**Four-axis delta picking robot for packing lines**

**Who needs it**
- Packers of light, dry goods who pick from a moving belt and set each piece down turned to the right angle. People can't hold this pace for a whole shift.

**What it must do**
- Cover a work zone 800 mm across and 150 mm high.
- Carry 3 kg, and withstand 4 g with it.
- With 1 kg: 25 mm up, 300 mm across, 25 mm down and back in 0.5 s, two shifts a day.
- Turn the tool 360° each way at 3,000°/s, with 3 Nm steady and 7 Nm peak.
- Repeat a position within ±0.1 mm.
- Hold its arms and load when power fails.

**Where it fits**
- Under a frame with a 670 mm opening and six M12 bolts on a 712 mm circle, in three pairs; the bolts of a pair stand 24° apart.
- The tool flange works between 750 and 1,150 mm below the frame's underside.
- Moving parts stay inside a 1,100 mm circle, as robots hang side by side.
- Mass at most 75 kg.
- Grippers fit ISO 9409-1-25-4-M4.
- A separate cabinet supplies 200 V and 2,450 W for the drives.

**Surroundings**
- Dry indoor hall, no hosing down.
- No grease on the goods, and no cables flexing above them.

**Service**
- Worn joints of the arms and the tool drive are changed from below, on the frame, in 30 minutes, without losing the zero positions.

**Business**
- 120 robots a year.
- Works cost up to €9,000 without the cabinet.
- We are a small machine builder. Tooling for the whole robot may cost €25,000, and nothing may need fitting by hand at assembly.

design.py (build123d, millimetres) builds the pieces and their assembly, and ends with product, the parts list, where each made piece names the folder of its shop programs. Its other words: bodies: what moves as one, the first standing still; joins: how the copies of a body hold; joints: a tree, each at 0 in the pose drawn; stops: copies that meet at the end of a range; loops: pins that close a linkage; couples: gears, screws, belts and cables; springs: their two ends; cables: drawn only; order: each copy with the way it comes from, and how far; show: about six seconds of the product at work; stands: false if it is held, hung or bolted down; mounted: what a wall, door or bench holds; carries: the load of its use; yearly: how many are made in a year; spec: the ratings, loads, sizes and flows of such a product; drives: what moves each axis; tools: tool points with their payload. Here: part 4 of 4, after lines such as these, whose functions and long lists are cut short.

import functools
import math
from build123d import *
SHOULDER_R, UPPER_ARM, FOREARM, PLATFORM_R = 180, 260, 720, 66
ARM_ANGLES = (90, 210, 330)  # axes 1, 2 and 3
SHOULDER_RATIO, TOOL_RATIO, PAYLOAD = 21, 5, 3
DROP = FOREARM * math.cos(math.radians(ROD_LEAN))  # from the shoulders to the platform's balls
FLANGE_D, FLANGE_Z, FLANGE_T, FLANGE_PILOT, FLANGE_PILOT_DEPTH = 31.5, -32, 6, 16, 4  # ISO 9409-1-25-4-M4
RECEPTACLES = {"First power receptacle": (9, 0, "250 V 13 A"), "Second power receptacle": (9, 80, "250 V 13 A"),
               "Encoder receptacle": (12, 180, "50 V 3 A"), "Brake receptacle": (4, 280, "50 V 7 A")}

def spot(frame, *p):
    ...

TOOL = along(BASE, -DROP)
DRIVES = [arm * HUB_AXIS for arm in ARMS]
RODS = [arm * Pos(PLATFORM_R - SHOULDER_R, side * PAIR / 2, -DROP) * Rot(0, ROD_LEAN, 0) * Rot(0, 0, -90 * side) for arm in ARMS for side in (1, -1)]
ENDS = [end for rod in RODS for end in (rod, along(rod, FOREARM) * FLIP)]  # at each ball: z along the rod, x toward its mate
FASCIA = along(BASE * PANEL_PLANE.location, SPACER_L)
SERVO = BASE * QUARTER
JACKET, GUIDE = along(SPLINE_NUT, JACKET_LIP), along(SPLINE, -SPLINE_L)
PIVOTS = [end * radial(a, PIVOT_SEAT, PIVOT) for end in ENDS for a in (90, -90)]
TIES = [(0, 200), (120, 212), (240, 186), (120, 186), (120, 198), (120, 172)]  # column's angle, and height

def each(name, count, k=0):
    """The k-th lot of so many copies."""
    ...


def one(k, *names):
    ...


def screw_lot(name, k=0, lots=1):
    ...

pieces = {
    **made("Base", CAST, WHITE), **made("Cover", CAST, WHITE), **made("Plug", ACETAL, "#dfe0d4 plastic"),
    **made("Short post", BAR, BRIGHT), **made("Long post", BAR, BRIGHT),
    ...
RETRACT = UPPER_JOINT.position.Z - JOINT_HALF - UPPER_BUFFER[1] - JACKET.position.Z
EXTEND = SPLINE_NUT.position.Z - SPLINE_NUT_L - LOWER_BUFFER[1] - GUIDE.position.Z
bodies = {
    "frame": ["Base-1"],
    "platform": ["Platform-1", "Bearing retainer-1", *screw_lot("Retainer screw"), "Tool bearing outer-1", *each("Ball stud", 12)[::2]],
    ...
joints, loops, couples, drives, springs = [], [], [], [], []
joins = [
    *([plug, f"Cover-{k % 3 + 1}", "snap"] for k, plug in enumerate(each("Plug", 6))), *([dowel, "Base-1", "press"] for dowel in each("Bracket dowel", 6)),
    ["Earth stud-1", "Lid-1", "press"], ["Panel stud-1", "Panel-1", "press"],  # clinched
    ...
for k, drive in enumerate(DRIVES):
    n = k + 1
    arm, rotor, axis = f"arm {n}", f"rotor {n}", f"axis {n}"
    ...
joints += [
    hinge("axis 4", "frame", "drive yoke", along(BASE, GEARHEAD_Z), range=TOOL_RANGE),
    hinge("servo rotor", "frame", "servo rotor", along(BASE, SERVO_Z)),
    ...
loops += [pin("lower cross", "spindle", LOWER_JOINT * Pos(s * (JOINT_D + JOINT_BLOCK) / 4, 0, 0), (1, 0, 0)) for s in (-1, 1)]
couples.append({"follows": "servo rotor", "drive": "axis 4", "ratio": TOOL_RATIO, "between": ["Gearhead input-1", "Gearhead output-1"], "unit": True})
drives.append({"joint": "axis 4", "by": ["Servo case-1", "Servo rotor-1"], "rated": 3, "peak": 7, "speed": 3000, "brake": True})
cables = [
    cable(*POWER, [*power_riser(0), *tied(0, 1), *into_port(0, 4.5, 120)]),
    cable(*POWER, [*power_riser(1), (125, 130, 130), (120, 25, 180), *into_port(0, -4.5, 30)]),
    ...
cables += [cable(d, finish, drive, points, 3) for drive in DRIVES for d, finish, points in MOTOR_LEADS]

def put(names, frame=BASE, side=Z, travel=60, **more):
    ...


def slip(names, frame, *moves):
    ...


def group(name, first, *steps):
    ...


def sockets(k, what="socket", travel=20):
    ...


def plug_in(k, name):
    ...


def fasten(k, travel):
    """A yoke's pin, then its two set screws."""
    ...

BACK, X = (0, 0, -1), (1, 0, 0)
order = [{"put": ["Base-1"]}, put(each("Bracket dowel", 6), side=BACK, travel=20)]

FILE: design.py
for k, drive in enumerate(DRIVES):
    n = k + 1
    front, rear = (one(2 * k + e, "Motor bearing inner", "Motor bearing outer") for e in (0, 1))
    order += [
        group(f"rotor {n}", one(k, "Rotor shaft"), put(one(k, "Rotor"), drive, travel=80), put(front, drive, BACK), put(rear, drive), put(one(2 * k + 1, "Key"), drive, X, 10)),
        group(f"phases {n}", one(k, "Winding socket"), plug_in(k, "Winding plug")),
        group(f"shield {n}", one(k, "End shield"), put(one(k, "Lead bush"), drive), *sockets(k)),
        group(f"motor {n}", one(k, "Motor housing"), put(one(k, "Stator"), drive), put(one(k, "Stator pin"), drive, X, 15), put(one(k, "Input seal"), drive, travel=70),
              put(f"@rotor {n}", drive, travel=90), put(one(k, "Wave washer"), drive), put(f"@shield {n}", drive), put(screw_lot("Shield screw", k, 3), drive),
              put(one(2 * k, "Key"), drive, X, 10), put(one(k, "Reducer input"), drive, BACK, 25),  # once the shaft has passed the seal; the press backs its bare tail
              *(put(one(k, name), drive) for name in ("Small lock washer", "Motor lug", "Motor earth screw")), put(f"@phases {n}", drive),
              put(one(k, "Brake", "Brake disc"), drive), put(screw_lot("Brake screw", k, 3), drive), put(one(k, "Encoder", "Encoder disc"), drive),
              put([*screw_lot("Encoder screw", k, 3), *one(k, "Disc screw")], drive), plug_in(k, "Brake plug"), plug_in(k, "Encoder plug"),
              put(one(k, "Motor cap"), drive), put(screw_lot("Cap screw", k, 3), drive), put(one(k, "Flange O-ring"), drive, BACK, 30)),
        group(f"drive {n}", one(k, "Drive bracket"), put(one(k, "Output seal"), drive, travel=80), put(one(k, "Reducer O-ring"), drive, travel=80),
              put(one(k, "Reducer case", "Reducer output"), drive, travel=90),
              put(screw_lot("Reducer screw", k, 3), drive, travel=80), put(f"@motor {n}", drive), put(screw_lot("Motor screw", k, 3), drive, travel=110)),
        put(f"@drive {n}", side=BACK),
    ]
order += [
    put(screw_lot("Bracket screw"), travel=140),
    group("rotation drive", ["Gearhead case-1", "Gearhead output-1", "Gearhead input-1"], put("Rotation carrier-1", side=BACK, travel=140),
          put(screw_lot("Gearhead screw"), side=BACK, travel=80), put(["Servo case-1", "Servo rotor-1"]), put(screw_lot("Servo screw"), travel=130)),
    put("@rotation drive", side=BACK, travel=300), put(screw_lot("Carrier screw"), travel=130),
    *sockets(3), *(step for k in range(3) for step in sockets(k, "plug", 12)),
    *(slip([plug], SERVO, (12, 0, 0), (0, 0, 80)) for plug in one(3, "Power plug", "Signal plug")),
    put([*each("Short post", 3), *each("Long post", 3)], side=BACK, travel=200), put(screw_lot("Post screw"), travel=130),
    group("panel", ["Panel-1"], put("Panel stud-1", FASCIA, travel=20), *(put(name, FASCIA, BACK, 20) for name in ("Small lock washer-4", "Panel lug-1", "Panel nut-1")),
          put(one(0, *RECEPTACLES), FASCIA, BACK, 20), put(screw_lot("Receptacle screw"), FASCIA, travel=20),
          put("Release button-1", FASCIA, travel=30), put("Button nut-1", FASCIA, BACK, 30), put("Service inlet-1", FASCIA, travel=30)),
    put("Panel gasket-1", FASCIA), put(each("Panel spacer", 4), FASCIA), put("@panel", FASCIA, travel=80), put(screw_lot("Panel screw"), FASCIA, travel=80),
    put(["Junction board-1", "Battery holder-1", *each("Lock washer", 3)], travel=110), put(each("Earth lug", 3), travel=110),
    put([*screw_lot("Board screw"), *screw_lot("Earth screw")], travel=110), put("Battery-1", travel=110), {"put": each("Cable tie", len(TIES)), "in_place": "tied"},
    *(put(cover, side=BACK, travel=220) for cover in each("Cover", 3)),
    put([*screw_lot("Cover screw"), *screw_lot("Centre screw")], side=BACK, travel=160), put(each("Plug", 6), side=BACK, travel=20),
    group("lid", ["Lid-1"], put("Earth stud-1", travel=20), *(put(name, side=BACK, travel=20) for name in ("Lock washer-4", "Earth lug-4", "Earth nut-1"))),
    put(["Lid gasket-1", *each("Eye seal", 3)]), put("@lid"), put([*screw_lot("Lid screw"), *each("Lifting eye", 3)]),
]
for k, drive in enumerate(DRIVES):
    n = k + 1
    order += [
        group(f"ring {n}", one(k, "Output ring"), put(one(k, "Hub dowel"), drive, travel=30)), slip([f"@ring {n}"], drive, (0, 0, -25), (0, -140, 0)),
        group(f"arm {n}", one(k, "Upper arm"), put(one(k, "Crossbar"), drive, BACK), put(one(k, "Crossbar pin"), travel=30),
              *(put(one(j, "Ball stud"), ENDS[j], (-1, 0, 0), 30) for j in (4 * k + 1, 4 * k + 3))),
        slip([f"@arm {n}"], drive, (0, 0, -10), (0, -140, 0)), put(screw_lot("Hub screw", k, 3), drive, BACK, 90),
        put(one(k, "Hub cap"), drive, BACK, 15),
    ]
order += [
    # The bearing is pressed on by its inner ring and the nut is tightened in the open; only then does the spindle slide into the platform
    group("spindle", ["Tool spindle-1"], put("Bearing retainer-1"), put(["Tool bearing inner-1", "Tool bearing outer-1"]), put("Locknut-1")),
    group("platform", ["Platform-1"], put("@spindle", side=BACK), put(screw_lot("Retainer screw"), side=BACK),
          *(put(one(j, "Ball stud"), ENDS[j], (-1, 0, 0), 30) for j in range(0, 12, 2))),
    group("telescope", ["Spline shaft-1", "Spline nut-1"], put("Nut key-1", JACKET, X, 10), put("Nut jacket-1", travel=180), put("Upper buffer-1"),
          *(put(name, side=BACK) for name in ("Lower buffer-1", "Guide disc-1", "Guide screw-1")), put("Shaft tube-1", side=BACK, travel=340), put("Tube foot-1", side=BACK),
          put(["Joint yoke-3", "Joint cross-2", "Joint yoke-4"], side=BACK), *fasten(2, 25)),
    group("upper joint", ["Joint flange-1"], put("Joint flange dowel-1", travel=15), put(["Joint yoke-1", "Joint cross-1", "Joint yoke-2"], side=BACK), *fasten(0, 25)),
    put("@upper joint", side=BACK, travel=130), put(screw_lot("Joint flange screw"), side=BACK, travel=130),
    put("@telescope", side=BACK, travel=100), *fasten(1, 20), put("@platform", side=BACK), *fasten(3, 20),
]
for i, rod in enumerate(RODS):
    both = (2 * i, 2 * i + 1)
    order.append(group(f"rod {i + 1}", one(i, "Forearm tube"), *(step for j in both for step in (
        put(one(j, "Rod socket"), ENDS[j], BACK, 30), put(one(j, "Liner"), ENDS[j], X, 15), put(one(j, "Spring fork"), ENDS[j], X, 25),
        *(put(one(p, name), PIVOTS[p], travel=25) for p in (2 * j, 2 * j + 1) for name in ("Pivot bush", "Shoulder screw"))))))
    if i % 2:
        order += [put(each("Spring", 2, i // 2), rod, (-1, 0, 0), 15), put(each("Spring sleeve", 2, i // 2), rod, (-1, 0, 0), 60)]
    order.append(put(f"@rod {i + 1}", rod, (-1, 0, 0), 20))


# ---------------------------------------------------------------- at work
def reach(x, y, z, turn=0):
    """The four axes, for the tool flange at a place."""
    move = {"axis 4": turn}
    for n, a in enumerate(ARM_ANGLES, 1):
        p = Vector(x, y, z - DROP).rotate(Axis.Z, -a) + Vector(PLATFORM_R - SHOULDER_R, 0, 0)
        bend = math.acos((p.length**2 + UPPER_ARM**2 - FOREARM**2) / (2 * UPPER_ARM * math.hypot(p.X, p.Z)))
        move[f"axis {n}"] = round(math.degrees(math.atan2(-p.Z, p.X) - bend), 2)
    return move


CYCLE = [(-300, 0, 50, 0), (-300, 0, 2, 0), (-300, 0, 50, 0), (0, 0, 70, 45), (300, 0, 50, 90), (300, 0, 2, 90), (300, 0, 50, 90),
         (0, -340, 50, -90), (0, -340, 2, -90), (0, -340, 50, -90), (0, 0, 70, 0), (0, 200, 40, 180), (0, 200, 2, 180), (0, 200, 40, 180), (0, 0, 0, 0)]

product = {
    "name": "Four-axis delta picking robot",
    "yearly": 120,
    "pieces": pieces, "bodies": bodies, "joins": joins, "joints": joints, "loops": loops, "couples": couples, "springs": springs, "drives": drives,
    "stops": [{"joint": "telescope", "at": -RETRACT, "between": ["Nut jacket-1", "Upper buffer-1"]}, {"joint": "telescope", "at": EXTEND, "between": ["Spline nut-1", "Lower buffer-1"]}],
    "tools": [{"on": "Tool spindle-1", "at": spot(TOOL, 0, 0, FLANGE_Z), "payload_kg": PAYLOAD}],
    "carries": [{"on": ["Tool spindle-1"], "newtons": round(PAYLOAD * 9.81)}],
    "cables": cables,
    "order": order,
    "show": [{"move": reach(*place), "seconds": 0.4} for place in CYCLE],
    "stands": False, "mounted": ["Base-1"],
    "spec": {"grams": 65000,
             "volts": 200, "watts": 2450, "mates": [["Tool spindle-1", "PCD 25"], ["Base-1", "PCD 712"]],
             "loads": [{"on": "Tool spindle-1", "newtons": round(4 * PAYLOAD * 9.81), "way": [1, 0, 0]},  # the payload at 4 g
                       *({"joint": drive["joint"], "newton_metres": drive["peak"]} for drive in drives)]},
}
